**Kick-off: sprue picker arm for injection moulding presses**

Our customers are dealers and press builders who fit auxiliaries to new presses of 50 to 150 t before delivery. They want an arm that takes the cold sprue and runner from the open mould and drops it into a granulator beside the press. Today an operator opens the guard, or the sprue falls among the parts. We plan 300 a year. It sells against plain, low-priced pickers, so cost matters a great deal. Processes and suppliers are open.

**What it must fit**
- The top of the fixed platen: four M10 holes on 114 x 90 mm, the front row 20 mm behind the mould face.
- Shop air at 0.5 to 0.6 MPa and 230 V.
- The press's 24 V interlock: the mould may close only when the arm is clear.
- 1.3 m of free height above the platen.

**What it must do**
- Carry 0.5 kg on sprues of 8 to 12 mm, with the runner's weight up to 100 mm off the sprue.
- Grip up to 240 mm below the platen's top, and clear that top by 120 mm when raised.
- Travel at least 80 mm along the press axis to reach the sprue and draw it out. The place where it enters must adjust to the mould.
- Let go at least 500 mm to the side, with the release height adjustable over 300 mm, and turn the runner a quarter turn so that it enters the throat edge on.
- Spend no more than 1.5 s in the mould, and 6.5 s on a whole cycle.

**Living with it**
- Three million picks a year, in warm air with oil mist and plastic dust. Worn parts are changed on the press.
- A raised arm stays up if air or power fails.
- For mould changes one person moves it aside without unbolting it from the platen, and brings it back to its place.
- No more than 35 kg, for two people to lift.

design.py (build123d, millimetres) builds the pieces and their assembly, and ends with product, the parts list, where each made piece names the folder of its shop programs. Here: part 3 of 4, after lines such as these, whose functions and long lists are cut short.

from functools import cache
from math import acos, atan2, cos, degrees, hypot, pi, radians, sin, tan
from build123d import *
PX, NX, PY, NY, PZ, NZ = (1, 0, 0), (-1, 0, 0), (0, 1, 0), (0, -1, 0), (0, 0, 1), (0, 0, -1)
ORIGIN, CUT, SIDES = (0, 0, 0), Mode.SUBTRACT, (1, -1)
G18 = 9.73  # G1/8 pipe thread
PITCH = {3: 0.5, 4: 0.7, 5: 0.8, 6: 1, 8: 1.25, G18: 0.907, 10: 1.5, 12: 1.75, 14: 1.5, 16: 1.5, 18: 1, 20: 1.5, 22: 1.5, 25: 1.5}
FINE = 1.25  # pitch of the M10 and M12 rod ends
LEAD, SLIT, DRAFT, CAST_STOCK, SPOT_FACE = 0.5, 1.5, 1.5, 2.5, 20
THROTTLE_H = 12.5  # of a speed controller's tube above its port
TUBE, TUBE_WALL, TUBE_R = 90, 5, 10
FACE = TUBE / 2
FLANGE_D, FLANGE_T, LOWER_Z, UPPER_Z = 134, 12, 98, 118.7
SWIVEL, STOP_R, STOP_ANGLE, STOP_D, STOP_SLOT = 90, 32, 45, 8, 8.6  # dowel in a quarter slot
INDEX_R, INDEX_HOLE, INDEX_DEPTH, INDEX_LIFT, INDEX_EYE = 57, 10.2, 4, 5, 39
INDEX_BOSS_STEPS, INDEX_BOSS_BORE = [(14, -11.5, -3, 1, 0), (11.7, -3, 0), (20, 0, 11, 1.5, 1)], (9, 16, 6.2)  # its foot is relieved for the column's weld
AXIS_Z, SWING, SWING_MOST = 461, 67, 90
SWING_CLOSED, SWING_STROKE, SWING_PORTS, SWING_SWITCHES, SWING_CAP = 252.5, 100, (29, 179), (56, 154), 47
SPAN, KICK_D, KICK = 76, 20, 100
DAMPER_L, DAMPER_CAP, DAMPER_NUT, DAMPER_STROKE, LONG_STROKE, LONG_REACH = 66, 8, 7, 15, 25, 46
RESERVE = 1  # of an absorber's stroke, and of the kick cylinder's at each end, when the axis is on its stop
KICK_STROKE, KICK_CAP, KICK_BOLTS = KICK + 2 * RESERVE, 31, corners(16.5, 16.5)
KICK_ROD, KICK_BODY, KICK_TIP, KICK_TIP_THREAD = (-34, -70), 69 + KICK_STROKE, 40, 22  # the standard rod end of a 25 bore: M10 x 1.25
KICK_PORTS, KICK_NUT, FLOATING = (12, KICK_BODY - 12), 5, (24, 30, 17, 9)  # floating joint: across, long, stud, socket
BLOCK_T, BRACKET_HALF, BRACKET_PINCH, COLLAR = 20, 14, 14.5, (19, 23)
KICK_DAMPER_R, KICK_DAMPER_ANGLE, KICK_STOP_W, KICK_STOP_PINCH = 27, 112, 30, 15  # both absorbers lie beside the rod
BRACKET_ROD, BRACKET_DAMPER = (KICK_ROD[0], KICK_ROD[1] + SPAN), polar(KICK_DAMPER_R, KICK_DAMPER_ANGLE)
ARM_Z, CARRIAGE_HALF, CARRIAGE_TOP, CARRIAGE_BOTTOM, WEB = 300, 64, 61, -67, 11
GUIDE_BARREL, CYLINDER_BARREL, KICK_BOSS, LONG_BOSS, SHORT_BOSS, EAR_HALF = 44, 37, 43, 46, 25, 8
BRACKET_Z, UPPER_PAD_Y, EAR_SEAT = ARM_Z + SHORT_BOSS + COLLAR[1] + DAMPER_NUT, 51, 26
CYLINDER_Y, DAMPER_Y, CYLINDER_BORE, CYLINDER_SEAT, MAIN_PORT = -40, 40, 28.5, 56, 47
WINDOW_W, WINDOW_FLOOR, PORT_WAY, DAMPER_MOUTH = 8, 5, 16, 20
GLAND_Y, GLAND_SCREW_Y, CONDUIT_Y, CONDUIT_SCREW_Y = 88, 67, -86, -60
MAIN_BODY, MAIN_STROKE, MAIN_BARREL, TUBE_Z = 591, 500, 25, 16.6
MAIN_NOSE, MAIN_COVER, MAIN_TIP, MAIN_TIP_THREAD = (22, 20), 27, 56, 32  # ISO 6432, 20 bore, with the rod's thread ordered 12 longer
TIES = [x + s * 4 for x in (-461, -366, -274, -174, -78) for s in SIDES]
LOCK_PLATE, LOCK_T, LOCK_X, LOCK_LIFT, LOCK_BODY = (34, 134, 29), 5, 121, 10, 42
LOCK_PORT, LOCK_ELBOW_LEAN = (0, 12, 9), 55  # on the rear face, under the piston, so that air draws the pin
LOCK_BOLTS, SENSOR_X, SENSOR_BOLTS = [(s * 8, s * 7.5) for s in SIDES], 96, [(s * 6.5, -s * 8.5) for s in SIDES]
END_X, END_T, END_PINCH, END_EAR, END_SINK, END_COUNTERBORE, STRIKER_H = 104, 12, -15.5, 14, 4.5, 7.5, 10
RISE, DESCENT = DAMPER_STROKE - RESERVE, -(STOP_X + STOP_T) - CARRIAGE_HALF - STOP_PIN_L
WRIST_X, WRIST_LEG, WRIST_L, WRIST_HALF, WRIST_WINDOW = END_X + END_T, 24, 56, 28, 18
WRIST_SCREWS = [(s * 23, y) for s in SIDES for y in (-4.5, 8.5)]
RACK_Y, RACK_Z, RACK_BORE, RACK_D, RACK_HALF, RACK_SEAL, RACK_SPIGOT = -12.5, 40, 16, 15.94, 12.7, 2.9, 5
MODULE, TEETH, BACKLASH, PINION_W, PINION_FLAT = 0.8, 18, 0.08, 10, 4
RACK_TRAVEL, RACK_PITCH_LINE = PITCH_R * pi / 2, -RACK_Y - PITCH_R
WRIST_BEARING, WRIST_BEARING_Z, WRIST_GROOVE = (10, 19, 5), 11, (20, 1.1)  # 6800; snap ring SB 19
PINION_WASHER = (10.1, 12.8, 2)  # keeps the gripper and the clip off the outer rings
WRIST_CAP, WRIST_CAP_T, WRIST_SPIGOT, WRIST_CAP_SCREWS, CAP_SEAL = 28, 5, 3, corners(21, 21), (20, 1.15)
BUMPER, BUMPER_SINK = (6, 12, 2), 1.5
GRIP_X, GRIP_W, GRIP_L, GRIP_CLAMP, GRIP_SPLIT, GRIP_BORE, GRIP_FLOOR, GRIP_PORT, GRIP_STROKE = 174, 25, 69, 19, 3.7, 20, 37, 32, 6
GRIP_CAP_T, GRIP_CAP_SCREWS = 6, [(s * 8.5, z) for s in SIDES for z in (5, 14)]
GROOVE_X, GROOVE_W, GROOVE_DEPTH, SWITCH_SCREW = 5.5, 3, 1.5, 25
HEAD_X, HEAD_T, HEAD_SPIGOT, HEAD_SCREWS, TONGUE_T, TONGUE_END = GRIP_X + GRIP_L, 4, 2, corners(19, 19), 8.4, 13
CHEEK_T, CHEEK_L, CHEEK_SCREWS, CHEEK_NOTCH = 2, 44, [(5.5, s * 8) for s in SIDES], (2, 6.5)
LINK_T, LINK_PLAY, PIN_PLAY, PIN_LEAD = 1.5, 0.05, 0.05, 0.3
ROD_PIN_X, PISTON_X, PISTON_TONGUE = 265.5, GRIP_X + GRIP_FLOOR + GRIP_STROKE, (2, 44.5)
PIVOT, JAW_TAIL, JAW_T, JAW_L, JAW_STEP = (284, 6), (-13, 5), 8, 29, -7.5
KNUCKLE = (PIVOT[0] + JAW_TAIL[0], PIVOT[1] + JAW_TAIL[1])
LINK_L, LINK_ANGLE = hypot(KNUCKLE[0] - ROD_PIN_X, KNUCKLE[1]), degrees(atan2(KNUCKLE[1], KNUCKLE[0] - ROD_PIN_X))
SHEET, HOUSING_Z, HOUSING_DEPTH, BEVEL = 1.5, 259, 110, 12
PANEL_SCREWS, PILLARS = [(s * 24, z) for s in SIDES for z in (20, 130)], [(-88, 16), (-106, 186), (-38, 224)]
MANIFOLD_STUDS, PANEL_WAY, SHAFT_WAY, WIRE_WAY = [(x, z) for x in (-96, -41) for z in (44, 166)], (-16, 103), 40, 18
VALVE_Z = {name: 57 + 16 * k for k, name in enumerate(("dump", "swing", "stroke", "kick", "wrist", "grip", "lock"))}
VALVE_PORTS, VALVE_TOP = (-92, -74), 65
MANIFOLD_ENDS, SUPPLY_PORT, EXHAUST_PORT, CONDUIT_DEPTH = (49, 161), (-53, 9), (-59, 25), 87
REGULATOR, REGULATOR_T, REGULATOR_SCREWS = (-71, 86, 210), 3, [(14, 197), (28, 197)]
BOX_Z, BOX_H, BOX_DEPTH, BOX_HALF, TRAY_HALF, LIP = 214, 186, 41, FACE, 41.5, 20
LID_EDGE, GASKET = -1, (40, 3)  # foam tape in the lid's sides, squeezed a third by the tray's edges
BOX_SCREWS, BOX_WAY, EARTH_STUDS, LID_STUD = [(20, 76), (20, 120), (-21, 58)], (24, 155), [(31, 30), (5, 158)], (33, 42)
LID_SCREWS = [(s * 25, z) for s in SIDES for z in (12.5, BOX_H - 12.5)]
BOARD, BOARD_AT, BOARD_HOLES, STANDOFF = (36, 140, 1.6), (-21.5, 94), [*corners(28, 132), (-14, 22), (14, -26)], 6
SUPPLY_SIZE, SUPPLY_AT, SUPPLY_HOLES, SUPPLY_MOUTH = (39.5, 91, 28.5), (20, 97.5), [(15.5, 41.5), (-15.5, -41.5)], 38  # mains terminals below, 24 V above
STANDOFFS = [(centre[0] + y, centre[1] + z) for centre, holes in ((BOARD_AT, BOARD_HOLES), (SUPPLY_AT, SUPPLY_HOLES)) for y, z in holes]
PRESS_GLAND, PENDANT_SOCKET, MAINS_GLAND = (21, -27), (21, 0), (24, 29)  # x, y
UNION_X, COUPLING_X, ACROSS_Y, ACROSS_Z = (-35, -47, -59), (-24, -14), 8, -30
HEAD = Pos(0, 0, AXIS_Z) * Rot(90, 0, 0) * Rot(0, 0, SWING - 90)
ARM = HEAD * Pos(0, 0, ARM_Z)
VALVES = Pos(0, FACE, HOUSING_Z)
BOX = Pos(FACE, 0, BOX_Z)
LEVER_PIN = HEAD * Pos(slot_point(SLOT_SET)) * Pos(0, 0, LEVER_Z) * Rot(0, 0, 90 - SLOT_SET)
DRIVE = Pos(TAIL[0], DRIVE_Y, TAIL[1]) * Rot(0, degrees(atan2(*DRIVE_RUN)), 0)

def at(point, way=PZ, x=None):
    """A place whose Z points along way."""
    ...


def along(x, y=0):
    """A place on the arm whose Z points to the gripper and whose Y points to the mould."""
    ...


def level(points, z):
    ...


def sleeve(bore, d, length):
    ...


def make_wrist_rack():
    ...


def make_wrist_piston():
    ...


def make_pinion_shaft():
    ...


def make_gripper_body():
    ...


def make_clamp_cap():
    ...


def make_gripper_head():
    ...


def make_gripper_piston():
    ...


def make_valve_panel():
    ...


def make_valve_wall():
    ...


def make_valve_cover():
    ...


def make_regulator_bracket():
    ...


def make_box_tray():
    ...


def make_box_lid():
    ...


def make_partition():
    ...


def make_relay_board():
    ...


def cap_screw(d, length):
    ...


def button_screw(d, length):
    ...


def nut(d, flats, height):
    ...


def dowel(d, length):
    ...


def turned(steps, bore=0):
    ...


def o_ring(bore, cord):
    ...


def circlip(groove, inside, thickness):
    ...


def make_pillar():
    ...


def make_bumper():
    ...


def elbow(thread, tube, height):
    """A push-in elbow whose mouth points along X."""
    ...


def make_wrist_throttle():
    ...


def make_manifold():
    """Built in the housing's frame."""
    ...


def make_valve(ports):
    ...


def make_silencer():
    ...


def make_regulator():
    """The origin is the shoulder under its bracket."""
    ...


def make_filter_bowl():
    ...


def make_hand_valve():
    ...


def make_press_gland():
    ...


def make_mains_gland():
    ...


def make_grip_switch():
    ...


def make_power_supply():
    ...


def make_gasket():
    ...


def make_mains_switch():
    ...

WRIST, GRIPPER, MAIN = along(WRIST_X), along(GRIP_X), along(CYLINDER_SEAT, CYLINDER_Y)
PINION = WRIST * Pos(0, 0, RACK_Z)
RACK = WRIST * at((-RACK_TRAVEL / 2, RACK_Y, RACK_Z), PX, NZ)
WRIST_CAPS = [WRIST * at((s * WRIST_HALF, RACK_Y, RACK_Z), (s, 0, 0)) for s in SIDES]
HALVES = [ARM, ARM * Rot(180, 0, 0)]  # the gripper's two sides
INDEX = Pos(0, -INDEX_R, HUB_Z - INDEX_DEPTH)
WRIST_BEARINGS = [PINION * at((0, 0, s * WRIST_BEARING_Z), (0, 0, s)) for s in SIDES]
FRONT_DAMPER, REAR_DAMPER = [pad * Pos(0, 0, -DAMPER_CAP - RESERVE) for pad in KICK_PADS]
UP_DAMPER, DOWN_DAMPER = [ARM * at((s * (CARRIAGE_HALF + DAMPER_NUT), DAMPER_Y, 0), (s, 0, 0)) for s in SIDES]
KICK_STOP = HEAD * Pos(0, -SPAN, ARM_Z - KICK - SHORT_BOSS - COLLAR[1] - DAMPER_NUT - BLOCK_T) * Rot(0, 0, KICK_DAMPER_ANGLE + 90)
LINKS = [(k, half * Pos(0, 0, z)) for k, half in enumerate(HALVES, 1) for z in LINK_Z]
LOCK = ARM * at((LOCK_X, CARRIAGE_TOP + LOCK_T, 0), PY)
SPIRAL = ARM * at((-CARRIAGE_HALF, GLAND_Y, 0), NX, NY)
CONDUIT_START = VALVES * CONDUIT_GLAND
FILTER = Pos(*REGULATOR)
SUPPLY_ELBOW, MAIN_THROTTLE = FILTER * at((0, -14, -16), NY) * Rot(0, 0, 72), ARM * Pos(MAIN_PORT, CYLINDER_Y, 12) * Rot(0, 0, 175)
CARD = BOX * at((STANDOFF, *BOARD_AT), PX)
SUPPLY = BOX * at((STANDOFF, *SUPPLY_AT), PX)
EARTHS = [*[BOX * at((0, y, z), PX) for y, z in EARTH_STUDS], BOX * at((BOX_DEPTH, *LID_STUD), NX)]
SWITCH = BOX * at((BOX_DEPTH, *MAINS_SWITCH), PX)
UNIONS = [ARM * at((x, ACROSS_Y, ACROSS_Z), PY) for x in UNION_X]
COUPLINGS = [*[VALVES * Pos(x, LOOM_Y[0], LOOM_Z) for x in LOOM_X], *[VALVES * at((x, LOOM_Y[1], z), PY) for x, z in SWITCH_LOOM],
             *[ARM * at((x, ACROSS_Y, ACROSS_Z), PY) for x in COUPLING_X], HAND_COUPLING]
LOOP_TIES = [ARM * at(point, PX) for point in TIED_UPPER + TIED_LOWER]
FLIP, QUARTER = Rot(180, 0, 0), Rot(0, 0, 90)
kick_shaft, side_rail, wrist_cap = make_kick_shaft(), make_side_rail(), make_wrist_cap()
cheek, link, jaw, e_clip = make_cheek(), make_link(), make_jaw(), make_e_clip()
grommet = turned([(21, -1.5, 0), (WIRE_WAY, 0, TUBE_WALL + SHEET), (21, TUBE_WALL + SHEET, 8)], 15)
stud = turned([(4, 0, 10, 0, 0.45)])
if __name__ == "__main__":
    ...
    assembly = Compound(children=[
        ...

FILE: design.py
        *[along(END_X) * at((x, y, END_SINK), NZ) * cap_screw(4, 16) for x, y in WRIST_SCREWS],  # Wrist screw
        RACK * make_wrist_rack(),  # Wrist rack-1
        *[RACK * at((0, 0, s * RACK_HALF), (0, 0, s)) * make_wrist_piston() for s in SIDES],  # Wrist piston
        *[RACK * Pos(0, 0, s * (RACK_HALF + RACK_SEAL)) * o_ring(12.5, 2) for s in SIDES],  # Wrist piston seal
        *[place * wrist_cap for place in WRIST_CAPS],  # Wrist cap
        *[place * Pos(0, 0, -CAP_SEAL[1] / 2) * o_ring(17, 1.5) for place in WRIST_CAPS],  # Cap seal
        *[place * Pos(x, y, WRIST_CAP_T) * cap_screw(3, 10) for place in WRIST_CAPS for x, y in WRIST_CAP_SCREWS],  # Wrist cap screw
        *[place * Pos(0, 0, BUMPER_SINK - WRIST_SPIGOT) * FLIP * make_bumper() for place in WRIST_CAPS],  # Wrist bumper
        *[place * Pos(0, 0, WRIST_CAP_T) * make_wrist_throttle() for place in WRIST_CAPS],  # Wrist throttle
        PINION * make_pinion_shaft(),  # Pinion shaft-1
        *[place * Pos(0, 0, -1) * circlip(WRIST_GROOVE[0], 16, 1) for place in WRIST_BEARINGS],  # Wrist circlip
        *[place * sleeve(13.4, *WRIST_BEARING[1:]) for place in WRIST_BEARINGS],  # Wrist bearing outer
        *[place * sleeve(WRIST_BEARING[0], 12.9, WRIST_BEARING[2]) for place in WRIST_BEARINGS],  # Wrist bearing inner
        *[place * Pos(0, 0, WRIST_BEARING[2]) * sleeve(*PINION_WASHER) for place in WRIST_BEARINGS],  # Pinion washer
        WRIST_BEARINGS[1] * Pos(0, 0, WRIST_BEARING[2] + PINION_WASHER[2]) * e_clip,  # Pinion clip-1

        GRIPPER * make_gripper_body(),  # Gripper body-1
        GRIPPER * at((0, PINION_FLAT + GRIP_CAP_T, 0), NY) * make_clamp_cap(),  # Clamp cap-1
        *[GRIPPER * at((x, PINION_FLAT + GRIP_CAP_T, z), PY) * cap_screw(4, 16) for x, z in GRIP_CAP_SCREWS],  # Clamp cap screw
        GRIPPER * at((-GRIP_W / 2, 0, GRIP_PORT), NX, NZ) * elbow(5, 4, 7),  # Gripper elbow-1
        GRIPPER * Pos(0, GRIP_W / 2, SWITCH_SCREW) * make_grip_switch(),  # Grip switch-1
        GRIPPER * at((0, GRIP_W / 2 + 2, SWITCH_SCREW), PY) * button_screw(3, 6),  # Grip switch screw-1
        along(PISTON_X) * make_gripper_piston(),  # Gripper piston-1
        along(PISTON_X + 5) * o_ring(16, 2),  # Piston seal-1
        along(PISTON_X + 10) * sleeve(13, 19, 3),  # Piston magnet-1
        along(PISTON_X + 10) * sleeve(8.8, 11, 14),  # Gripper spring-1
        along(HEAD_X) * make_gripper_head(),  # Gripper head-1
        *[along(HEAD_X + HEAD_T) * Pos(x, y, 0) * button_screw(3, 10) for x, y in HEAD_SCREWS],  # Head screw
        *[half * Pos(HEAD_X + HEAD_T, 0, TONGUE_T / 2) * cheek for half in HALVES],  # Cheek
        *[half * Pos(HEAD_X + HEAD_T + x, y, TONGUE_T / 2 + CHEEK_T) * button_screw(3, 5) for half in HALVES for x, y in CHEEK_SCREWS],  # Cheek screw
        *[half * Pos(*PIVOT, -6) * dowel(4, 12) for half in HALVES],  # Jaw pivot
        *[half * Pos(*PIVOT, -JAW_T / 2) * jaw for half in HALVES],  # Jaw
        *[half * Pos(*KNUCKLE, -JAW_T / 2) * dowel(3, 8) for half in HALVES],  # Knuckle pin
        *[place * Pos(ROD_PIN_X, 0, 0) * Rot(0, 0, LINK_ANGLE) * link for _, place in LINKS],  # Link
        ARM * Pos(ROD_PIN_X, 0, -JAW_T / 2) * dowel(3, 8),  # Rod pin-1

        VALVES * make_valve_panel(),  # Valve panel-1
        VALVES * make_valve_wall(),  # Valve wall-1
        *[VALVES * at((x, SHEET, z), PY) * button_screw(5, 8) for x, z in PANEL_SCREWS],  # Panel screw
        *[VALVES * at((x, 0, z), PY) * stud for x, z in PILLARS + MANIFOLD_STUDS],  # Panel stud
        *[VALVES * at((x, SHEET, z), PY) * make_pillar() for x, z in PILLARS],  # Pillar
        VALVES * at((0, HOUSING_DEPTH + 2 * SHEET, 0), NY) * make_valve_cover(),  # Valve cover-1
        *[VALVES * at((x, HOUSING_DEPTH + 2 * SHEET, z), PY) * button_screw(4, 8) for x, z in PILLARS],  # Cover screw
        VALVES * make_manifold(),  # Manifold-1
        VALVES * Pos(0, 0, VALVE_Z["dump"]) * make_valve(0),  # Dump valve-1
        *[VALVES * Pos(0, 0, VALVE_Z[name]) * make_valve(2) for name in ("swing", "stroke", "kick", "wrist")],  # Valve
        VALVES * Pos(0, 0, VALVE_Z["grip"]) * make_valve(1),  # Grip valve-1
        VALVES * Pos(0, 0, VALVE_Z["lock"]) * make_valve(1),  # Lock valve-1
        *[VALVES * at((x, SHEET + 4, z), PY) * nut(4, 7, 3.2) for x, z in MANIFOLD_STUDS],  # Manifold nut
        VALVES * at((*EXHAUST_PORT, MANIFOLD_ENDS[0]), NZ) * make_silencer(),  # Silencer-1
        VALVES * at((PANEL_WAY[0], -TUBE_WALL, PANEL_WAY[1]), PY) * grommet,  # Grommet-1
        BOX * at((-TUBE_WALL, *BOX_WAY), PX) * grommet,  # Grommet-2
        Pos(-FACE, 0, REGULATOR[2]) * make_regulator_bracket(),  # Regulator bracket-1
        *[at((-FACE - REGULATOR_T, y, z), NX) * cap_screw(5, 8) for y, z in REGULATOR_SCREWS],  # Regulator screw
        FILTER * make_regulator(),  # Regulator-1
        FILTER * Pos(0, 0, 16) * turned([(6, -10, 0), (16, 0, 30, 0, 1)]),  # Regulator knob-1
        FILTER * Pos(0, 0, REGULATOR_T) * turned([(26, 0, 13, 0, 1)], 18),  # Regulator nut-1
        FILTER * Pos(0, 0, -24) * make_filter_bowl(),  # Filter bowl-1
        FILTER * at((0, 0, -29), NZ) * turned([(6, -5, 0), (14, 0, 12), (18, 12, 15)]),  # Filter element-1
        FILTER * at((0, 0, -70), NZ) * turned([(6, 0, 2), (9, 2, 6), (5, 6, 12, 0, 1)]),  # Filter drain-1
        FILTER * at((-14, 0, -12), NX, PZ) * make_hand_valve(),  # Hand valve-1
        SUPPLY_ELBOW * elbow(G18, 8, 18),  # Supply elbow-1

        BOX * make_box_tray(),  # Box tray-1
        *[BOX * at((SHEET, y, z), PX) * button_screw(5, 8) for y, z in BOX_SCREWS],  # Box screw
        *[BOX * at((0, y, z), PX) * sleeve(3, 4.2, STANDOFF) for y, z in STANDOFFS],  # Standoff
        *[BOX * at((BOX_DEPTH - 2 * SHEET, y, z), NX) * turned([(5.4, -0.9, 0), (7.9, 0, 2)], 4) for y, z in LID_SCREWS],  # Clinch nut
        *[place * stud for place in EARTHS],  # Earth stud
        *[place * Pos(0, 0, SHEET) * sleeve(4.3, 8, 0.5) for place in EARTHS],  # Toothed washer
        *[place * Pos(0, 0, SHEET + 0.5) * nut(4, 7, 3.2) for place in EARTHS],  # Earth nut
        CARD * make_relay_board(),  # Relay board-1
        *[CARD * Pos(x, y, BOARD[2]) * button_screw(3, 6) for x, y in BOARD_HOLES],  # Board screw
        SUPPLY * make_power_supply(),  # Power supply-1
        *[SUPPLY * Pos(x, y, 2) * button_screw(3, 6) for x, y in SUPPLY_HOLES],  # Supply screw
        SWITCH * make_mains_switch(),  # Mains switch-1
        BOX * make_partition(),  # Partition-1
        BOX * at((*MAINS_GLAND, 0), NZ) * make_mains_gland(),  # Mains gland-1
        BOX * at((*PRESS_GLAND, 0), NZ) * make_press_gland(),  # Press gland-1
        BOX * at((*PENDANT_SOCKET, 0), NZ) * turned([(16, -9, 0), (19, 0, 2), (15, 2, 8, 0, LEAD)]),  # Pendant socket-1
        *[place * nut(16, 20, 5) for place in (BOX * Pos(*PRESS_GLAND, SHEET), BOX * Pos(*PENDANT_SOCKET, SHEET), SPIRAL * QUARTER * FLIP, BOX * Pos(*MAINS_GLAND, 2 * SHEET))],  # Gland nut
        BOX * make_box_lid(),  # Box lid-1
        *[BOX * Pos(BOX_DEPTH - SHEET - GASKET[0] / 2, s * (BOX_HALF - SHEET - GASKET[1] / 2), BOX_H / 2) * make_gasket() for s in SIDES],  # Lid gasket
        *[BOX * at((BOX_DEPTH, y, z), PX) * button_screw(4, 6) for y, z in LID_SCREWS],  # Lid screw
    ])

    # ------------------------------------------------------------ words for the product

    def spot(frame, *point):
        return [round(v, 3) for v in (frame * Pos(*point or ORIGIN)).position]

    def heading(frame, way):
        return [round(v, 6) for v in (frame * Pos(*way)).position - frame.position]

    def each(name, *numbers):
        """The first n copies of a piece, or those from one number to another."""
        first, last = (1, numbers[0]) if len(numbers) == 1 else numbers
        return [f"{name}-{k}" for k in range(first, last + 1)]

    def one(*names):
        return [f"{name}-1" for name in names]

    def put(copies, way, travel=60):
        return {"put": [copies] if isinstance(copies, str) else copies, "from": list(way), "travel": travel}

    def group(name, *steps):
        return {"group": name, "steps": list(steps)}

    def male(d, z0, z1, pitch=None):
        return {"male": True, "d": d, "pitch": pitch or PITCH[d], "from": [0, 0, z0], "to": [0, 0, z1]}

    def female(d, depth, way, *points, pitch=None):
        return [{"male": False, "d": d, "pitch": pitch or PITCH[d], "from": list(p), "to": list(Vector(p) - Vector(way) * depth)} for p in points]

    def bought(name, finish, material, grams, *threads):
        return {"bought": name, "finish": finish, "material": material, "grams": grams, **({"threads": list(threads)} if threads else {})}

    def joint(name, kind, on, moves, frame, way, span=None, **more):
        return {"name": name, "type": kind, "on": on, "moves": moves, "at": spot(frame), "axis": heading(frame, way), **({"range": span} if span else {}), **more}

    OUT, BACK, UP, DOWN, FRONT, REAR = [heading(HEAD, way) for way in (PX, NX, PY, NY, PZ, NZ)]
    ORANGE, BRIGHT, BLACK, PLASTIC, ALLOY = "#cf4526 paint", "#f76a3c paint", "blackened steel", "black plastic", "aluminium"
    S235, C45, DC01, AL, CAST_AL = "mild steel S235", "steel C45", "steel DC01", "aluminium 6061-T6", "aluminium A356"

    MADE = [
        (S235, ORANGE, ["Foot", "Post", "Lower flange", "Upper flange", "Column", "Column cap", "Tail boss", "Gland plate", "Conduit plate"]),
        (S235, BLACK, ["Bearing spacer", "Lever spacer"]),
        ("structural steel S355", BLACK, ["Clamp ring"]),
        (C45, BLACK, ["Swivel hub", "Swing shaft", "Index pin"]),
        ("free-cutting steel 11SMnPb30", ORANGE, ["Index boss"]),
        ("structural steel S355", ORANGE, ["Swing lever"]),
        ("alloy steel 42CrMo4", BLACK, ["Lever pin", "Pinion shaft"]),
        ("hardened shaft steel", "chrome", ["Kick shaft", "Guide tube"]),
        (CAST_AL, ORANGE, ["Bearing support", "Carriage"]),
        (AL, ORANGE, ["Swing arm", "Kick bracket", "Kick stop"]),
        (AL, BRIGHT, ["Front plate"]),
        ("aluminium 6063-T6", ALLOY, ["Side rail"]),
        (AL, ALLOY, ["Guide spacer", "Gland block", "Lock bracket", "Stop block", "Wrist cap", "Gripper body", "Clamp cap", "Gripper head"]),
        (AL, "black anodised", ["End plate", "Wrist body"]),
        ("aluminium 7075-T6", ALLOY, ["Jaw"]),
        ("brass C360", "brass", ["Wrist rack", "Wrist piston"]),
        ("stainless steel 303", "stainless steel", ["Gripper piston"]),
        ("stainless steel 304", "steel", ["Cheek"]),
        ("wear steel 450 HB", BLACK, ["Link"]),
        (DC01, ORANGE, ["Valve panel", "Valve wall", "Valve cover", "Box lid"]),
        (S235, "zinc steel", ["Regulator bracket"]),
        ("galvanised steel DX51D", "zinc steel", ["Box tray"]),
        ("PC V0", "clear", ["Partition"]),
        ("FR4", "green", ["Relay board"]),
    ]
    BLACK_STANDARD = {
        "Hub screw": "ISO4762 M8x16", "Clamp screw": "ISO4762 M8x25", "Support screw": "ISO4762 M8x20", "Arm screw": "ISO4762 M8x25",
        "Rear shaft screw": "ISO4762 M10x30", "Front shaft screw": "ISO4762 M10x25", "Rail screw": "ISO4762 M5x35", "Kick stop screw": "ISO4762 M5x30",
        "Kick cylinder screw": "ISO4762 M5x25", "Gland block screw": "ISO4762 M4x20", "Gland plate screw": "ISO4762 M4x8", "Conduit plate screw": "ISO4762 M4x10",
        "Lock bracket screw": "ISO4762 M5x12", "Lock screw": "ISO4762 M4x12", "Pinch screw": "ISO4762 M5x25", "Wrist screw": "ISO4762 M4x16",
        "Wrist cap screw": "ISO4762 M3x10", "Clamp cap screw": "ISO4762 M4x16", "Absorber nut": "ISO4035 M14x1.5",
    }
    BRIGHT_STANDARD = {
        "Swivel stop": "ISO2338 8x20", "Arm dowel": "ISO2338 6x20", "Rail dowel": "ISO2338 5x16",
        "Swing bearing outer": "BEARING 6205", "Swing bearing inner": "BEARING 6205", "Wrist bearing outer": "BEARING 6800", "Wrist bearing inner": "BEARING 6800",
        "Lever pin nut": "ISO4032 M12", "Rod end nut": "ISO4035 M12x1.25", "Kick rod nut": "ISO4035 M10x1.25", "Main rod nut": "ISO4032 M8",
        "Manifold nut": "ISO4032 M4", "Earth nut": "ISO4032 M4", "Lever pin clip": "DIN6799 8", "Pinion clip": "DIN6799 8",
        "Wrist piston seal": "ORING 12.5x2", "Cap seal": "ORING 17x1.5", "Piston seal": "ORING 16x2",
        "Sensor screw": "ISO7380 M3x25", "Grip switch screw": "ISO7380 M3x6", "Head screw": "ISO7380 M3x10", "Cheek screw": "ISO7380 M3x5", "Panel screw": "ISO7380 M5x8",
        "Cover screw": "ISO7380 M4x8", "Box screw": "ISO7380 M5x8", "Board screw": "ISO7380 M3x6", "Supply screw": "ISO7380 M3x6", "Lid screw": "ISO7380 M4x6",
        "Regulator screw": "ISO4762 M5x8", "Earth stud": "STUD M4x10", "Standoff": "STANDOFF M3x6", "Clinch nut": "CLINCH M4", "Mains switch": "SWITCH rocker",
    }
    SWING_UNIT, KICK_UNIT = "air cylinder 40 x 100, double-acting, cushioned, tail eye", "air cylinder 25 x 102, double-acting, face-mounted, rod end M10 x 1.25"
    MAIN_UNIT = "air cylinder 20 x 500, double-acting, with bumpers, axial tail port, nose M22 x 1.5 as ISO 6432, rod thread M8 extended to 32"
    LOCK_UNIT = "air cylinder 16 x 10, extended by a spring of 12 to 18 N, through rod"
    DAMPER_UNIT, LONG_UNIT = "shock absorber M14 x 1.5, stroke 15, over 10 J a stroke, spring return", "shock absorber M14 x 1.5, stroke 25, over 10 J a stroke, long rod, spring return"
    ISLAND = ("valve manifold 24 V 1.8 W a coil: 3/2 soft-start dump valve at the inlet, normally shut; four 5/3 closed-centre; one 5/3 exhaust-centre; "
              "one 3/2 with spring return")
    FILTER_UNIT, TAIL_UNIT = "filter regulator G1/8 with gauge, 0 to 8 bar", "low speed controller G1/8 for 6 mm tube, meter-out"

    pieces = {
        **{name: {"folder": name.lower().replace(" ", "_"), "material": material, "finish": finish} for material, finish, names in MADE for name in names},
        **{name: {"bought": size, "finish": BLACK} for name, size in BLACK_STANDARD.items()},
        **{name: {"bought": size} for name, size in BRIGHT_STANDARD.items()},
        "Panel stud": {"bought": "STUD M4x10", "finish": ORANGE},
        "Clamp washer": bought("hardened washer 8.4 x 14 x 5", BLACK, "steel", 3.9),
        "Index spring": bought("compression spring 0.8 x 8, free length 28, 1.3 N/mm", "steel", "spring steel", 1),
        "Gripper spring": bought("compression spring 1.1 x 11, free length 33, 2 N/mm", "steel", "spring steel", 2.2),
        "Pull ring": bought("split ring 19 x 1.5", BLACK, "spring steel", 1),
        "Bearing circlip": {**bought("circlip DIN 472 52 x 2", BLACK, "spring steel", 8), "flexible": True},
        "Wrist circlip": {**bought("lugless circlip SB 19 x 1", BLACK, "spring steel", 0.8), "flexible": True},
        "Pinion washer": bought("inner-ring spacer washer 10 x 12.8 x 2", "steel", "steel", 0.8),
        **{name: {**bought("circlip DIN 472 32 x 1.2", BLACK, "spring steel", 2.2), "flexible": True} for name in ("Kick circlip", "Guide circlip")},
        **{name: bought("linear ball bushing LM20UU", "steel", "bearing steel", 87) for name in ("Kick bushing", "Guide bushing")},
        "Guide clip": {**bought("circlip DIN 471 20 x 1.2", BLACK, "spring steel", 1.3), "flexible": True},
        "Jaw pivot": bought("hardened dowel pin ISO 8734 4 x 12", "steel", "bearing steel", 1.2),
        **{name: bought("hardened dowel pin ISO 8734 3 x 8", "steel", "bearing steel", 0.4) for name in ("Knuckle pin", "Rod pin")},
        "Key": bought("parallel key DIN 6885 B 6 x 6 x 14", "steel", "steel", 4),
        "Tail screw": bought("shoulder screw ISO 7379 12 x 16, M10", BLACK, "steel", 38, male(10, -16, -32)),
        "Swing cylinder": bought(SWING_UNIT, ALLOY, ALLOY, 480, *female(G18, 8, PY, *[(0, 27, z) for z in SWING_PORTS])),
        "Swing rod": bought(SWING_UNIT, "chrome", "steel", 300, male(12, -34, -58, FINE)),
        "Rod end": bought("rod end PHS12, M12 x 1.25", "zinc steel", "steel", 107, *female(12, 24, NZ, (0, 0, -50), pitch=FINE)),
        "Shaft nut": bought("self-locking slotted nut GUK M20 x 1.5", "zinc steel", "steel", 26, *female(20, 9.6, NZ, ORIGIN)),
        "Swing switch": bought("reed switch 24 V for round cylinders", PLASTIC, "PA6", 4),
        "Switch band": {**bought("cable tie 4.8 x 200", PLASTIC, "PA6", 1), "flexible": True},
        **{name: bought("speed controller G1/8, meter-out", "nickel", "brass", 22, male(G18, 0, -6)) for name in ("Kick throttle", "Main throttle")},

        "Swing throttle": bought("speed controller G1/8, meter-out, with a button that vents trapped air", "nickel", "brass", 30, male(G18, 0, -6)),
        "Wrist throttle": bought("low speed controller M5 for 4 mm tube, meter-out", "nickel", "brass", 7, male(5, 0, -3)),
        "Wrist bumper": bought("slotted cylinder bumper 12 x 6 x 2", "black rubber", "rubber NBR", 0.2),
        "Stop collar": bought("stop collar M14 x 1.5 for shock absorbers", BLACK, "steel", 28, *female(14, COLLAR[1], NZ, ORIGIN)),
        "Stop pin": bought("hardened hexagon stop pin 8 x 37, M6", "zinc steel", "steel", 17, male(6, 0, -10)),
        "Floating joint": bought("floating joint M10 x 1.25", BLACK, "steel", 70, male(10, 0, -FLOATING[2], FINE), *female(10, FLOATING[3] + 1, PZ, (0, 0, FLOATING[1]), pitch=FINE)),
        "Absorber": bought(DAMPER_UNIT, "nickel", "steel", 60, male(14, 0, -DAMPER_L)),
        "Absorber plunger": bought(DAMPER_UNIT, "nickel", "steel", 12),
        "Long absorber": bought(LONG_UNIT, "nickel", "steel", 58, male(14, 0, -DAMPER_L)),
        "Long absorber plunger": bought(LONG_UNIT, "nickel", "steel", 17),
        "Clamp lever": bought("adjustable clamp lever M6 x 25", "black paint", "zinc", 48, male(6, 0, -25)),
        "Kick cylinder": bought(KICK_UNIT, ALLOY, ALLOY, 190, *female(5, 7.5, NZ, *level(KICK_BOLTS, 0)), *female(G18, 7, NX, *[(-14.5, 0, z) for z in KICK_PORTS])),
        "Kick rod": bought(KICK_UNIT, "chrome", "steel", 125, male(10, KICK_TIP_THREAD - KICK_TIP - RESERVE, -KICK_TIP - RESERVE, FINE)),
        "Main cylinder": bought(MAIN_UNIT, ALLOY, ALLOY, 370, male(*MAIN_NOSE, 0), *female(G18, 7, PY, (0, 12, MAIN_PORT - CYLINDER_SEAT)), *female(G18, 8, NZ, (0, 0, -MAIN_BODY))),
        "Main rod": bought(MAIN_UNIT, "chrome", "steel", 250, male(8, MAIN_TIP + RISE, MAIN_TIP + RISE - MAIN_TIP_THREAD)),
        "Nose nut": bought("cylinder nose nut M22 x 1.5", "zinc steel", "steel", 16, *female(MAIN_NOSE[0], 8, NZ, ORIGIN)),
        "Supply elbow": bought("push-in elbow G1/8 for 8 mm tube", "#2458b8 plastic", "PBT", 16, male(G18, 0, -5.8)),
        "Gripper elbow": bought("push-in elbow M5 for 4 mm tube", "nickel", "brass", 5, male(5, 0, -3)),
        "Tube union": bought("push-in union for 4 mm tube", PLASTIC, "PBT", 3),
        "Lead coupling": bought("keyed in-line plug and socket, 2-pole, 24 V", PLASTIC, "PA6", 2),
        "Lock fitting": bought("push-in elbow M5 for 4 mm tube", "nickel", "brass", 5, male(5, 0, -3)),
        "Tail throttle": bought(TAIL_UNIT, PLASTIC, "PBT", 16, male(G18, 0, -6), *female(5, 5, PZ, (0, 0, 13))),
        "Tail needle": bought(TAIL_UNIT, "brass", "brass", 3, male(5, 0, -4)),
        **{name: {**bought("cable tie 4.8 x 120", PLASTIC, "PA6", grams), "flexible": True} for name, grams in (("Tie", 0.5), ("Loop tie", 0.2))},
        "Mains gland": bought("cable gland M16 x 1.5 for a 7 mm cord", PLASTIC, "PA6", 6, male(16, 0, -8)),
        "Lid gasket": bought("self-adhesive closed-cell EPDM foam tape 40 x 3", "black foam", "foam", 3),
        "Spiral gland": bought("spiral cable gland M16 x 1.5", PLASTIC, "PA6", 13, male(16, 0, -9)),
        "Tail elbow": bought("return-bend cable gland M16 x 1.5", PLASTIC, "PA6", 16, male(16, 0, -9)),
        "Press gland": bought("cable gland M16 x 1.5 with bend relief", PLASTIC, "PA6", 10, male(16, 0, -8)),
        "Gland nut": bought("gland locknut M16 x 1.5", PLASTIC, "PA6", 1, *female(16, 5, NZ, ORIGIN)),
        "Conduit gland": bought("conduit gland M25 x 1.5 for 25 mm corrugated conduit", PLASTIC, "PA6", 14, male(25, 0, -9)),
        "Conduit nut": bought("gland locknut M25 x 1.5", PLASTIC, "PA6", 2, *female(25, 5, NZ, ORIGIN)),
        "Lock cylinder": bought(LOCK_UNIT, ALLOY, ALLOY, 55, *female(4, 9, NZ, *level(LOCK_BOLTS, 0)), *female(5, 5.5, PY, LOCK_PORT)),
        "Lock pin": bought(LOCK_UNIT, "chrome", "steel", 30, male(5, LOCK_BODY + 11, LOCK_BODY + 3)),
        "Lock knob": bought("mushroom knob 20, M5", PLASTIC, "PA6", 3, *female(5, 10, NZ, ORIGIN)),
        "Arm sensor": bought("inductive proximity sensor 24 V, two-wire, 5 mm on all metals", "white plastic", "PBT", 25),
        "Striker": bought("hardened rest pad 14 x 10, M6", BLACK, "steel", 14, male(6, 0, -10)),
        "Grip switch": bought("magnetic cylinder switch 24 V, two-wire, groove type", "grey plastic", "PA6", 2),
        "Piston magnet": bought("ring magnet 19 x 13 x 3", "nickel", "NdFeB", 3),
        "Pillar": bought("hexagon spacer M4 x 110, tapped both ends", "zinc steel", "steel", 45, *female(4, 12, NZ, ORIGIN), *female(4, 12, PZ, (0, 0, HOUSING_DEPTH))),
        "Manifold": bought(ISLAND, ALLOY, ALLOY, 520, *female(G18, 8, NZ, (*EXHAUST_PORT, MANIFOLD_ENDS[0]))),
        **{name: bought(ISLAND, "light grey paint", ALLOY, 110) for name in ("Dump valve", "Valve", "Grip valve", "Lock valve")},
        "Silencer": bought("exhaust silencer G1/8, long neck", "white plastic", "HDPE", 10, male(G18, 0, -6)),
        "Regulator": bought(FILTER_UNIT, ALLOY, ALLOY, 90, male(18, 16, 0), male(21, -29, -24, 1), *female(6, 12, PZ, (0, 0, 16)), *female(6, 6, NZ, (0, 0, -29)),
                            *female(G18, 7, NX, (-14, 0, -12)), *female(G18, 7, NY, (0, -14, -16))),
        "Regulator knob": bought(FILTER_UNIT, PLASTIC, "acetal", 7, male(6, 0, -10)),
        "Filter bowl": bought(FILTER_UNIT, "clear", "PC", 9, *female(21, 6, PZ, ORIGIN, pitch=1), *female(6, 2, NZ, (0, 0, -48), pitch=0.5)),
        "Filter element": bought(FILTER_UNIT, "bronze", "bronze", 12, male(6, 0, -5)),
        "Filter drain": bought(FILTER_UNIT, "brass", "brass", 4, male(6, 2, 0, 0.5)),
        "Regulator nut": bought("panel nut M18 x 1", PLASTIC, "acetal", 5, *female(18, 13, NZ, ORIGIN)),
        "Hand valve": bought("3/2 hand valve G1/8 for 8 mm tube, venting when shut", PLASTIC, "PBT", 25, male(G18, 0, -6)),
        "Edge bush": bought("push-in edge grommet 14 x 11", "black rubber", "rubber NBR", 0.8),
        "Toothed washer": bought("toothed washer DIN 6798 A M4", "zinc steel", "spring steel", 0.2),
        "Grommet": bought("grommet 18 x 15 for a 6.5 mm wall", "black rubber", "rubber NBR", 1),
        "Power supply": bought("encapsulated power supply 230 V to 24 V 30 W with fuse, terminals at opposite ends", PLASTIC, "PBT", 130),
        "Pendant socket": bought("keyed 24-pin panel socket M16, 24 V", PLASTIC, "PA6", 12, male(16, 0, -9)),
    }
    pieces["Kick stop"]["threads"] = female(14, BLOCK_T, NZ, (0, -KICK_DAMPER_R, 0))
    pieces["Kick bracket"]["threads"] = female(14, BLOCK_T, NZ, (*BRACKET_DAMPER, 0))
    pieces["Carriage"]["threads"] = [*female(14, 2 * (CARRIAGE_HALF - DAMPER_MOUTH), PX, (CARRIAGE_HALF - DAMPER_MOUTH, DAMPER_Y, 0)),
                                     *female(10, 2 * EAR_HALF, PZ, (*KICK_ROD, EAR_HALF), pitch=FINE)]
    pieces["End plate"]["threads"] = female(8, END_T, NZ, (CYLINDER_Y, 0, 0))
    pieces["Index boss"]["threads"] = [male(14, *INDEX_BOSS_STEPS[0][1:3])]
    pieces["Upper flange"]["threads"] = female(14, FLANGE_T, PZ, (0, -INDEX_R, FLANGE_T))

    VALVE_ISLAND = [*one("Manifold", "Dump valve", "Grip valve", "Lock valve"), *each("Valve", 4)]
    FILTER_PARTS = one("Regulator", "Regulator knob", "Filter bowl", "Filter element", "Filter drain")
    bodies = {
        "pedestal": [*one("Foot", "Post", "Lower flange", "Swivel hub", "Swivel stop"), *each("Hub screw", 4)],
        "column": [*one("Clamp ring", "Upper flange", "Index boss", "Index spring", "Column", "Column cap", "Tail boss", "Tail screw", "Bearing support",
                        "Valve panel", "Valve wall", "Valve cover", "Silencer", "Conduit gland", "Conduit nut", "Regulator bracket", "Regulator nut", "Hand valve", "Supply elbow",
                        "Box tray", "Relay board", "Power supply", "Mains switch", "Press gland", "Mains gland", "Pendant socket", "Partition", "Box lid"),
                   *VALVE_ISLAND, *FILTER_PARTS, *each("Clamp washer", 4), *each("Clamp screw", 4), *each("Support screw", 4), *each("Bearing circlip", 2), *each("Swing bearing outer", 2),
                   *each("Panel screw", 4), *each("Panel stud", 7), *each("Pillar", 3), *each("Cover screw", 3), *each("Manifold nut", 4), *each("Grommet", 2), *each("Regulator screw", 2),
                   *each("Earth stud", 3), *each("Toothed washer", 3), *each("Earth nut", 3), *each("Lid gasket", 2), *each("Lead coupling", 4), "Gland nut-4",
                   *each("Box screw", 3), *each("Standoff", len(STANDOFFS)), *each("Clinch nut", 4), *each("Board screw", len(BOARD_HOLES)), *each("Supply screw", 2), *each("Gland nut", 2), *each("Lid screw", 4)],
        "index": one("Index pin", "Pull ring"),
        "swing barrel": ["Swing cylinder-1", *each("Swing switch", 2), *each("Switch band", 2), *each("Swing throttle", 2)],
        "swing rod": one("Swing rod", "Rod end", "Rod end nut"),
        "frame": [*one("Swing shaft", "Bearing spacer", "Lever spacer", "Key", "Swing lever", "Shaft nut", "Lever pin", "Lever pin nut", "Lever pin clip", "Swing arm", "Arm dowel",
                       "Front plate", "Kick bracket", "Clamp lever", "Kick cylinder", "Kick stop", "Kick stop screw"),
                  *each("Swing bearing inner", 2), *each("Arm screw", 4), *each("Kick shaft", 2), *each("Rear shaft screw", 2), *each("Side rail", 2), *each("Rail screw", 4),
                  *each("Rail dowel", 4), *each("Front shaft screw", 2), *each("Stop collar", 2), *each("Absorber", 2), *each("Absorber nut", 2),
                  *each("Kick cylinder screw", 4), *each("Kick throttle", 2)],
        "carriage": [*one("Carriage", "Kick rod", "Guide spacer", "Main cylinder", "Nose nut", "Main throttle", "Tail throttle", "Tail needle", "Long absorber", "Gland block", "Gland plate",
                          "Spiral gland", "Conduit plate", "Lock bracket", "Lock cylinder", "Lock fitting", "Arm sensor", "Floating joint", "Stop pin"),
                     "Absorber-3", "Gland nut-3", "Conduit gland-2", "Conduit nut-2", *each("Absorber nut", 3, 4), *each("Kick rod nut", 2), *each("Kick bushing", 3), *each("Kick circlip", 4),
                     *each("Guide bushing", 2), *each("Guide circlip", 2), *each("Tie", len(TIES)), *each("Gland block screw", 2), *each("Gland plate screw", 2),
                     *each("Conduit plate screw", 2), *each("Lock bracket screw", 2), *each("Lock screw", 2), *each("Sensor screw", 2),
                     *each("Loop tie", len(LOOP_TIES)), *each("Tube union", 3), *each("Lead coupling", 5, 6)],
        "front plunger": ["Absorber plunger-1"], "rear plunger": ["Absorber plunger-2"], "up plunger": ["Absorber plunger-3"], "down plunger": ["Long absorber plunger-1"],
        "lock pin": one("Lock pin", "Lock knob"),
        "arm": [*one("Guide tube", "Guide clip", "Tail elbow", "Edge bush", "Stop block", "End plate", "Striker", "Main rod", "Main rod nut", "Wrist body"), *each("Pinch screw", 2), *each("Wrist screw", 4),
                *each("Wrist cap", 2), *each("Cap seal", 2), *each("Wrist cap screw", 8), *each("Wrist throttle", 2), *each("Wrist bumper", 2), *each("Wrist circlip", 2), *each("Wrist bearing outer", 2),
                "Lead coupling-7"],
        "rack": ["Wrist rack-1", *each("Wrist piston", 2), *each("Wrist piston seal", 2)],
        "hand": [*one("Pinion shaft", "Gripper body", "Clamp cap", "Gripper elbow", "Grip switch", "Grip switch screw", "Gripper spring", "Gripper head"), *each("Wrist bearing inner", 2),
                 "Pinion clip-1", *each("Pinion washer", 2), *each("Clamp cap screw", 4), *each("Head screw", 4), *each("Cheek", 2), *each("Cheek screw", 4)],
        "piston": one("Gripper piston", "Piston seal", "Piston magnet", "Rod pin"),
        **{f"jaw {k}": [f"Jaw-{k}", f"Knuckle pin-{k}", f"Jaw pivot-{k}"] for k in (1, 2)},
        **{f"link {k}": [f"Link-{k}"] for k in range(1, 5)},
    }

    joins = [
        # Screws that are no setting take medium threadlocker, and air fittings a sealing ring or sealant; neither is drawn
        # The column's lower weld stops 12 either side of the index boss. The cap's runs all round, and is dressed flat in its two bevels. Flanges and cap are faced after welding.
        # MIG fillet welds of 3 mm, and TIG stitches on the valve housing, all before paint; no beads are drawn
        *[[f"{a}-1", f"{b}-1", "weld"] for a, b in (("Post", "Foot"), ("Lower flange", "Post"), ("Column", "Upper flange"), ("Column cap", "Column"), ("Tail boss", "Column"), ("Valve wall", "Valve panel"))],
        ["Swivel stop-1", "Swivel hub-1", "press"], ["Arm dowel-1", "Swing shaft-1", "press"], ["Rod pin-1", "Gripper piston-1", "press"], ["Edge bush-1", "Guide tube-1", "press"],
        *[[f"Rail dowel-{k}", f"Side rail-{(k + 1) // 2}", "press"] for k in range(1, 5)],
        *[[f"{pin}-{k}", f"Jaw-{k}", "press"] for pin in ("Knuckle pin", "Jaw pivot") for k in (1, 2)],
        *[[copy, "Wrist rack-1", "press"] for copy in each("Wrist piston", 2)],
        *[[f"Wrist bumper-{k}", f"Wrist cap-{k}", "press"] for k in (1, 2)],
        *[[ring, seat, "press"] for name, seat in (("Swing bearing outer", "Bearing support-1"), ("Swing bearing inner", "Swing shaft-1"), ("Wrist bearing outer", "Wrist body-1"),
                                                   ("Wrist bearing inner", "Pinion shaft-1")) for ring in each(name, 2)],
        *[[copy, "Valve panel-1", "press"] for copy in each("Panel stud", 7)],
        *[[copy, "Box tray-1", "press"] for copy in [*each("Earth stud", 2), *each("Standoff", len(STANDOFFS)), *each("Clinch nut", 4)]], ["Earth stud-3", "Box lid-1", "press"],
        *[[copy, "Box lid-1", "glue"] for copy in each("Lid gasket", 2)],
        ["Kick stop-1", "Kick shaft-2", "clamp"], ["Kick bracket-1", "Kick shaft-2", "clamp"], ["Stop block-1", "Guide tube-1", "clamp"], ["End plate-1", "Guide tube-1", "clamp"],
        *[[f"Switch band-{k}", held, "tie"] for k in (1, 2) for held in ("Swing cylinder-1", f"Swing switch-{k}")],
        *[[copy, "Main cylinder-1", "tie"] for copy in each("Tie", len(TIES))],
        ["Pull ring-1", "Index pin-1", "linked"], ["Piston magnet-1", "Gripper piston-1", "glue"], ["Mains switch-1", "Box lid-1", "snap"],
    ]

    joints = [
        # the four clamp screws are also slackened a quarter turn before the swivel turns
        joint("swivel", "hinge", "pedestal", "column", Pos(0, 0, UPPER_Z), PZ, [0, SWIVEL], after={"index": INDEX_LIFT}, holds_by=["Clamp ring-1", "Swivel hub-1"]),
        joint("index", "slide", "column", "index", INDEX, PZ, [0, INDEX_LIFT]),
        # swing, kick and stroke have the ranges of one setting of the lever pin, the kick stop and the stop block, which gives up to 499
        joint("swing", "hinge", "column", "frame", HEAD, PZ, [-SWING, SWING_MOST - SWING]),
        joint("swing tail", "hinge", "column", "swing barrel", DRIVE, NY),
        joint("swing ram", "slide", "swing barrel", "swing rod", DRIVE * Pos(0, 0, 185), PZ),
        joint("kick", "slide", "frame", "carriage", ARM * Pos(0, SPAN, 0), NZ, [0, KICK]),
        joint("lock", "slide", "carriage", "lock pin", LOCK, PZ, [0, LOCK_LIFT]),
        joint("stroke", "slide", "carriage", "arm", ARM, PX, [-RISE, DESCENT], after={"lock": LOCK_LIFT}),
        joint("front damper", "slide", "frame", "front plunger", FRONT_DAMPER, PZ, [-RESERVE, DAMPER_STROKE - RESERVE]),
        joint("rear damper", "slide", "frame", "rear plunger", REAR_DAMPER, PZ, [-DAMPER_STROKE, 0]),
        joint("up damper", "slide", "carriage", "up plunger", UP_DAMPER, PZ, [-DAMPER_STROKE, 0]),
        joint("down damper", "slide", "carriage", "down plunger", DOWN_DAMPER, PZ, [-LONG_STROKE, 0]),
        joint("wrist", "hinge", "arm", "hand", PINION, PZ, [0, 90]),
        joint("wrist piston", "slide", "arm", "rack", RACK, PZ, [0, RACK_TRAVEL]),
        joint("grip", "slide", "hand", "piston", along(PISTON_X), PZ, [-GRIP_STROKE, 0]),
        *[joint(f"jaw {k}", "hinge", "hand", f"jaw {k}", half * Pos(*PIVOT, 0), PZ) for k, half in enumerate(HALVES, 1)],
        *[joint(f"link {k}", "hinge", "piston", f"link {k}", place * Pos(ROD_PIN_X, 0, LINK_T / 2), PZ) for k, (_, place) in enumerate(LINKS, 1)],
    ]

    DRIVE_OUT = heading(DRIVE, PZ)
    order = [
        put("Foot-1", PZ), put("Post-1", PZ), put("Lower flange-1", PZ),
        put("Clamp ring-1", PZ), put("Swivel hub-1", PZ), put(each("Hub screw", 4), PZ), put("Swivel stop-1", PZ), put("Index pin-1", PZ),
        group("column", put("Column-1", PZ), put("Tail boss-1", PY), put("Upper flange-1", NZ), put("Column cap-1", PZ)),
        put("@column", PZ), put(each("Clamp washer", 4), PZ, 20), put(each("Clamp screw", 4), PZ, 40),
        put("Index spring-1", PZ, 40), put("Index boss-1", PZ, 40), {"put": ["Pull ring-1"], "in_place": "opened"},

        group("swing bearing", put("Bearing support-1", PZ), put("Bearing circlip-1", FRONT), put("Bearing circlip-2", REAR),
              put(one("Swing bearing outer", "Swing bearing inner"), FRONT), put("Swing shaft-1", FRONT, 150), put("Bearing spacer-1", REAR, 130),
              put(["Swing bearing outer-2", "Swing bearing inner-2"], REAR), put("Lever spacer-1", REAR), put("Key-1", OUT, 20), put("Arm dowel-1", FRONT)),
        put("@swing bearing", PZ), put(each("Support screw", 4), PZ),
        group("housing", put("Valve panel-1", PY), put("Valve wall-1", PY), put(each("Panel stud", 7), NY),
              put("Conduit gland-1", heading(CONDUIT_START, PZ)), put("Conduit nut-1", heading(CONDUIT_START, NZ), 15)),
        put("@housing", PY), put(each("Panel screw", 4), PY), put("Grommet-1", PY),
        group("lever", put("Swing lever-1", REAR), put("Lever pin nut-1", FRONT), put("Lever pin-1", REAR)),
        put("@lever", REAR, 120), put("Shaft nut-1", REAR),
        put(VALVE_ISLAND, PY, 130), put(each("Manifold nut", 4), PY),
        group("swing drive", put(one("Swing cylinder", "Swing rod"), REAR), put("Rod end nut-1", DRIVE_OUT), put("Rod end-1", DRIVE_OUT), put(each("Swing throttle", 2), REAR),
              put(each("Swing switch", 2), REAR), {"put": each("Switch band", 2), "in_place": "tied"}),
        put("@swing drive", REAR, 120), put("Tail screw-1", REAR), put("Lever pin clip-1", heading(LEVER_PIN, NX), 20),
        group("air inlet", put("Regulator bracket-1", NX), put(FILTER_PARTS, NZ), put("Regulator nut-1", PZ), put("Hand valve-1", NX), put("Supply elbow-1", NY)),
        put("Silencer-1", NZ, 30), put("@air inlet", NX), put(each("Regulator screw", 2), NX),

        group("kick frame", put("Swing arm-1", FRONT), put(each("Kick shaft", 2), FRONT), put(each("Rear shaft screw", 2), REAR),
              put(each("Side rail", 2), FRONT), put(each("Rail screw", 4), REAR), put(each("Rail dowel", 4), FRONT)),
        put("@kick frame", FRONT), put(each("Arm screw", 4), FRONT),
        group("rear stop", put("Kick stop-1", FRONT), put(["Absorber-2", "Absorber plunger-2"], FRONT, 90), put("Absorber nut-2", FRONT), put("Stop collar-2", FRONT)),
        put("@rear stop", FRONT, 450), put("Kick stop screw-1", heading(KICK_STOP, NX)),
        group("gland", put("Gland plate-1", BACK), put("Spiral gland-1", BACK), put("Gland nut-3", OUT)),
        group("carriage", put("Carriage-1", FRONT), put(each("Kick circlip", 3, 4), REAR), put(each("Kick bushing", 2, 3), FRONT, 100), put("Kick bushing-1", FRONT),
              put(each("Kick circlip", 2), FRONT), put("Guide circlip-2", BACK), put("Guide bushing-2", OUT, 140), put("Guide spacer-1", OUT, 100), put("Guide bushing-1", OUT),
              put("Guide circlip-1", OUT), put(["Absorber-3", "Absorber plunger-3"], OUT, 80), put("Absorber nut-3", OUT),
              put(one("Long absorber", "Long absorber plunger"), BACK, 80), put("Absorber nut-4", BACK, 80), put("Stop pin-1", BACK),
              put("Gland block-1", UP), put(each("Gland block screw", 2), UP), put("@gland", BACK), put(each("Gland plate screw", 2), BACK),
              put("Conduit plate-1", BACK), put(each("Conduit plate screw", 2), BACK), put("Conduit gland-2", BACK), put("Conduit nut-2", OUT, 10),
              put(one("Main cylinder", "Main rod"), BACK, 220), put("Nose nut-1", OUT, 80), put("Main throttle-1", FRONT), put(one("Tail throttle", "Tail needle"), BACK),
              group("floating joint", put("Floating joint-1", FRONT), put("Kick rod nut-2", REAR)), put("@floating joint", FRONT),
              {"put": each("Tie", len(TIES)), "in_place": "tied"}),
        put("@carriage", FRONT, 280),
        group("kick drive", put("Kick bracket-1", FRONT), put(one("Kick cylinder", "Kick rod"), FRONT, 100), put(each("Kick cylinder screw", 4), REAR),
              put(each("Kick throttle", 2), BACK), put("Kick rod nut-1", REAR), put(one("Absorber", "Absorber plunger"), REAR, 90), put("Absorber nut-1", REAR),
              put("Stop collar-1", REAR), put("Clamp lever-1", UP)),
        put("@kick drive", FRONT, 230), put("Front plate-1", FRONT), put(each("Front shaft screw", 2), FRONT),

        group("rack", put("Wrist rack-1", UP), put("Wrist piston-1", UP), put("Wrist piston seal-1", UP)),
        group("far piston", put("Wrist piston-2", DOWN), put("Wrist piston seal-2", DOWN)),
        *[group(f"cap {k}", put(f"Wrist cap-{k}", way), put(f"Wrist bumper-{k}", way)) for k, way in ((1, DOWN), (2, UP))],
        group("wrist", put("Wrist body-1", OUT), put("@rack", UP), put("@far piston", DOWN), put("Wrist circlip-2", BACK), put("Pinion shaft-1", OUT),
              put("Wrist circlip-1", OUT), put(one("Wrist bearing outer", "Wrist bearing inner"), OUT),
              put(["Wrist bearing outer-2", "Wrist bearing inner-2"], BACK), put("Pinion washer-2", BACK), put("Pinion clip-1", DOWN, 9),
              *[put(copies, way) for k, way in ((1, UP), (2, DOWN)) for copies in (f"Cap seal-{k}", f"@cap {k}", each("Wrist cap screw", 4 * k - 3, 4 * k), f"Wrist throttle-{k}")]),
        # the end plate is pinched on the tube before the wrist's screws tie its slit
        group("arm", put("Guide tube-1", OUT), put("Guide clip-1", OUT), put("End plate-1", BACK, 730), put("Pinch screw-2", UP), put("Striker-1", BACK), put("Edge bush-1", OUT),
              put("@wrist", OUT), put(each("Wrist screw", 4), BACK)),
        put("@arm", OUT, 720), put("Main rod nut-1", OUT, 12),
        put("Stop block-1", BACK, 80), put("Pinch screw-1", FRONT), put("Tail elbow-1", BACK),
        group("lock", put("Lock bracket-1", UP), put(one("Lock cylinder", "Lock pin"), UP), put(each("Lock screw", 2), DOWN), put("Lock knob-1", UP),
              put("Arm sensor-1", UP), put(each("Sensor screw", 2), UP), put("Lock fitting-1", REAR)),
        put("@lock", UP), put(each("Lock bracket screw", 2), UP),
        group("piston", put("Gripper piston-1", OUT), put("Piston seal-1", BACK), put("Piston magnet-1", OUT)),
        # the jaws' pins are pressed in on the bench, down to a stop in the anvil; links and cheeks then slip over them
        *[group(f"jaw {k}", put(f"Jaw-{k}", way), put([f"Jaw pivot-{k}", f"Knuckle pin-{k}"], way)) for k, way in ((1, FRONT), (2, REAR))],
        group("gripper", put("Gripper body-1", OUT), put("@piston", OUT), put("Gripper spring-1", OUT), put("Gripper head-1", OUT), put(each("Head screw", 4), OUT),
              put("Rod pin-1", FRONT), put("Link-3", REAR), put("Link-2", REAR), put("Cheek-2", REAR), put(each("Cheek screw", 3, 4), REAR),
              put("@jaw 1", FRONT), put("@jaw 2", FRONT), put("Link-1", FRONT), put("Link-4", FRONT), put("Cheek-1", FRONT), put(each("Cheek screw", 2), FRONT),
              put("Gripper elbow-1", DOWN), put("Grip switch-1", FRONT), put("Grip switch screw-1", FRONT)),
        put("Pinion washer-1", OUT), put("@gripper", OUT), put("Clamp cap-1", FRONT), put(each("Clamp cap screw", 4), FRONT),

        group("tray", put("Box tray-1", PX), put([*each("Earth stud", 2), *each("Standoff", len(STANDOFFS))], NX), put(each("Clinch nut", 4), NX, 10),
              put(one("Press gland", "Pendant socket"), NZ), put(each("Gland nut", 2), PZ, 20),
              {"put": ["Partition-1"], "path": [[0, 0, 20], [60, 0, 0]]}, put("Mains gland-1", NZ), put("Gland nut-4", PZ, 15)),
        put("@tray", PX), put(each("Box screw", 3), PX), put("Grommet-2", PX), put(each("Toothed washer", 2), PX), put(each("Earth nut", 2), PX),
        put(one("Relay board", "Power supply"), PX), put([*each("Board screw", len(BOARD_HOLES)), *each("Supply screw", 2)], PX),
        group("lid", put("Box lid-1", PX), put("Earth stud-3", PX), put("Toothed washer-3", NX), put("Earth nut-3", NX), put("Mains switch-1", PX), put(each("Lid gasket", 2), NX)),
        put("@lid", PX), put(each("Lid screw", 4), PX),
        put("Lead coupling-1", PX, 90), put("Lead coupling-2", PX, 90), put(each("Lead coupling", 3, 4), PY), put([*each("Lead coupling", 5, 7), *each("Tube union", 3)], REAR, 30), {"put": each("Loop tie", len(LOOP_TIES)), "in_place": "tied"},
        put(each("Pillar", 3), PY, 120), put("Valve cover-1", PY), put(each("Cover screw", 3), PY),
    ]

    # ------------------------------------------------------------ tubes and cables

    def on(body, frame, *points):
        return [(body, (frame * Pos(*p)).position) for p in points]

    def line(d, finish, *legs):
        """A tube or cable along straight runs, with its corners rounded to a little over three diameters."""
        way = [point for leg in legs for point in leg]
        runs = [b - a for (_, a), (_, b) in zip(way, way[1:])]
        wanted = [0, *[3.3 * d * tan(radians(a.get_angle(b)) / 2) for a, b in zip(runs, runs[1:])], 0]
        through = [(way[0][0], way[0][1], runs[0])]
        for k in range(1, len(runs)):
            if wanted[k] < 0.01:
                through.append((*way[k], runs[k]))
                continue
            back = wanted[k] * min(1.3, *[0.98 * runs[j].length / (wanted[j] + wanted[j + 1]) for j in (k - 1, k)])
            through += [(way[k][0], way[k][1] + run.normalized() * back * s, run) for s, run in ((-1, runs[k - 1]), (1, runs[k]))]
        return drawn(d, finish, [*through, (way[-1][0], way[-1][1], runs[-1])])

    def loop(first, last, *legs):
        """A free loop through its points, which starts and ends along the two given directions."""
        way = [point for leg in legs for point in leg]
        runs = [(b - a).normalized() for (_, a), (_, b) in zip(way, way[1:])]
        return [(body, point, Vector(toward)) for (body, point), toward in zip(way, [first, *[a + b for a, b in zip(runs, runs[1:])], last])]

    def drawn(d, finish, through):
        return {"d": d, "finish": finish, "through": [[body, [round(v, 2) for v in point], [round(v, 4) for v in way.normalized()]] for body, point, way in through]}

    def parted(cable):
        """A line as the lengths that it has between unions and plugs."""
        through = cable["through"]
        breaks = [k for k, (_, point, _) in enumerate(through) if any((place.position - Vector(point)).length < 0.1 for place in UNIONS + COUPLINGS)]
        return [{**cable, "through": through[a:b + 1]} for a, b in zip([0, *breaks], [*breaks, len(through)])]

    BLUE, WIRE, WORLD = "#2458b8 plastic", "black rubber", Location()
    KICK_TUBE, KICK_MOUTHS = (KICK_ROD[0] - 14.5 - THROTTLE_H, KICK_ROD[1]), [BRACKET_Z + BLOCK_T - ARM_Z + z - 18 for z in KICK_PORTS]
    # valve, port, tube, height of its run in the housing, and its lane in the conduit
    FEEDS = [("stroke", 0, 6, 104, (-3.1, 6.4)), ("stroke", 1, 6, 104, (3.1, 6.4)), ("kick", 0, 4, 96, (-2.2, 0.8)), ("kick", 1, 4, 96, (2.2, 0.8)),
             ("wrist", 0, 4, 89, (-7.5, 0)), ("wrist", 1, 4, 89, (7.5, 0)), ("grip", 0, 4, 84, (-1.5, -4)), ("lock", 0, 4, 79, (-6, -5))]
    WIRE_LANES = [(5.5, -6), (2.5, -8)]

    def into_conduit(lane):
        return on("column", CONDUIT_START, (*lane, -26), (*lane, 9))

    def from_valve(valve, port, d, height, lane):
        x, z = VALVE_PORTS[port], VALVE_Z[valve]
        return line(d, BLUE, on("column", VALVES, (x, VALVE_TOP, z), (x, height, z)), into_conduit(lane))

    def from_conduit(dy, dz, turn):
        return on("carriage", ARM, (-76, CONDUIT_Y + dy, dz), (turn, CONDUIT_Y + dy, dz))

    def across_carriage(d, finish, start, down, x, back, end):
        """Behind the carriage, from the conduit through a union or a plug to the spiral gland."""
        return line(d, finish, from_conduit(*start),
                    on("carriage", ARM, (x, down, ACROSS_Z - 2), *[(x, y, ACROSS_Z) for y in (-50, ACROSS_Y, 70)], *[(turn, GLAND_Y + end[0], end[1]) for turn in (back, -57)]))

    def from_guide(y, z):
        return on("arm", ARM, (END_X, y, z), (WRIST_X + 17, y, z))
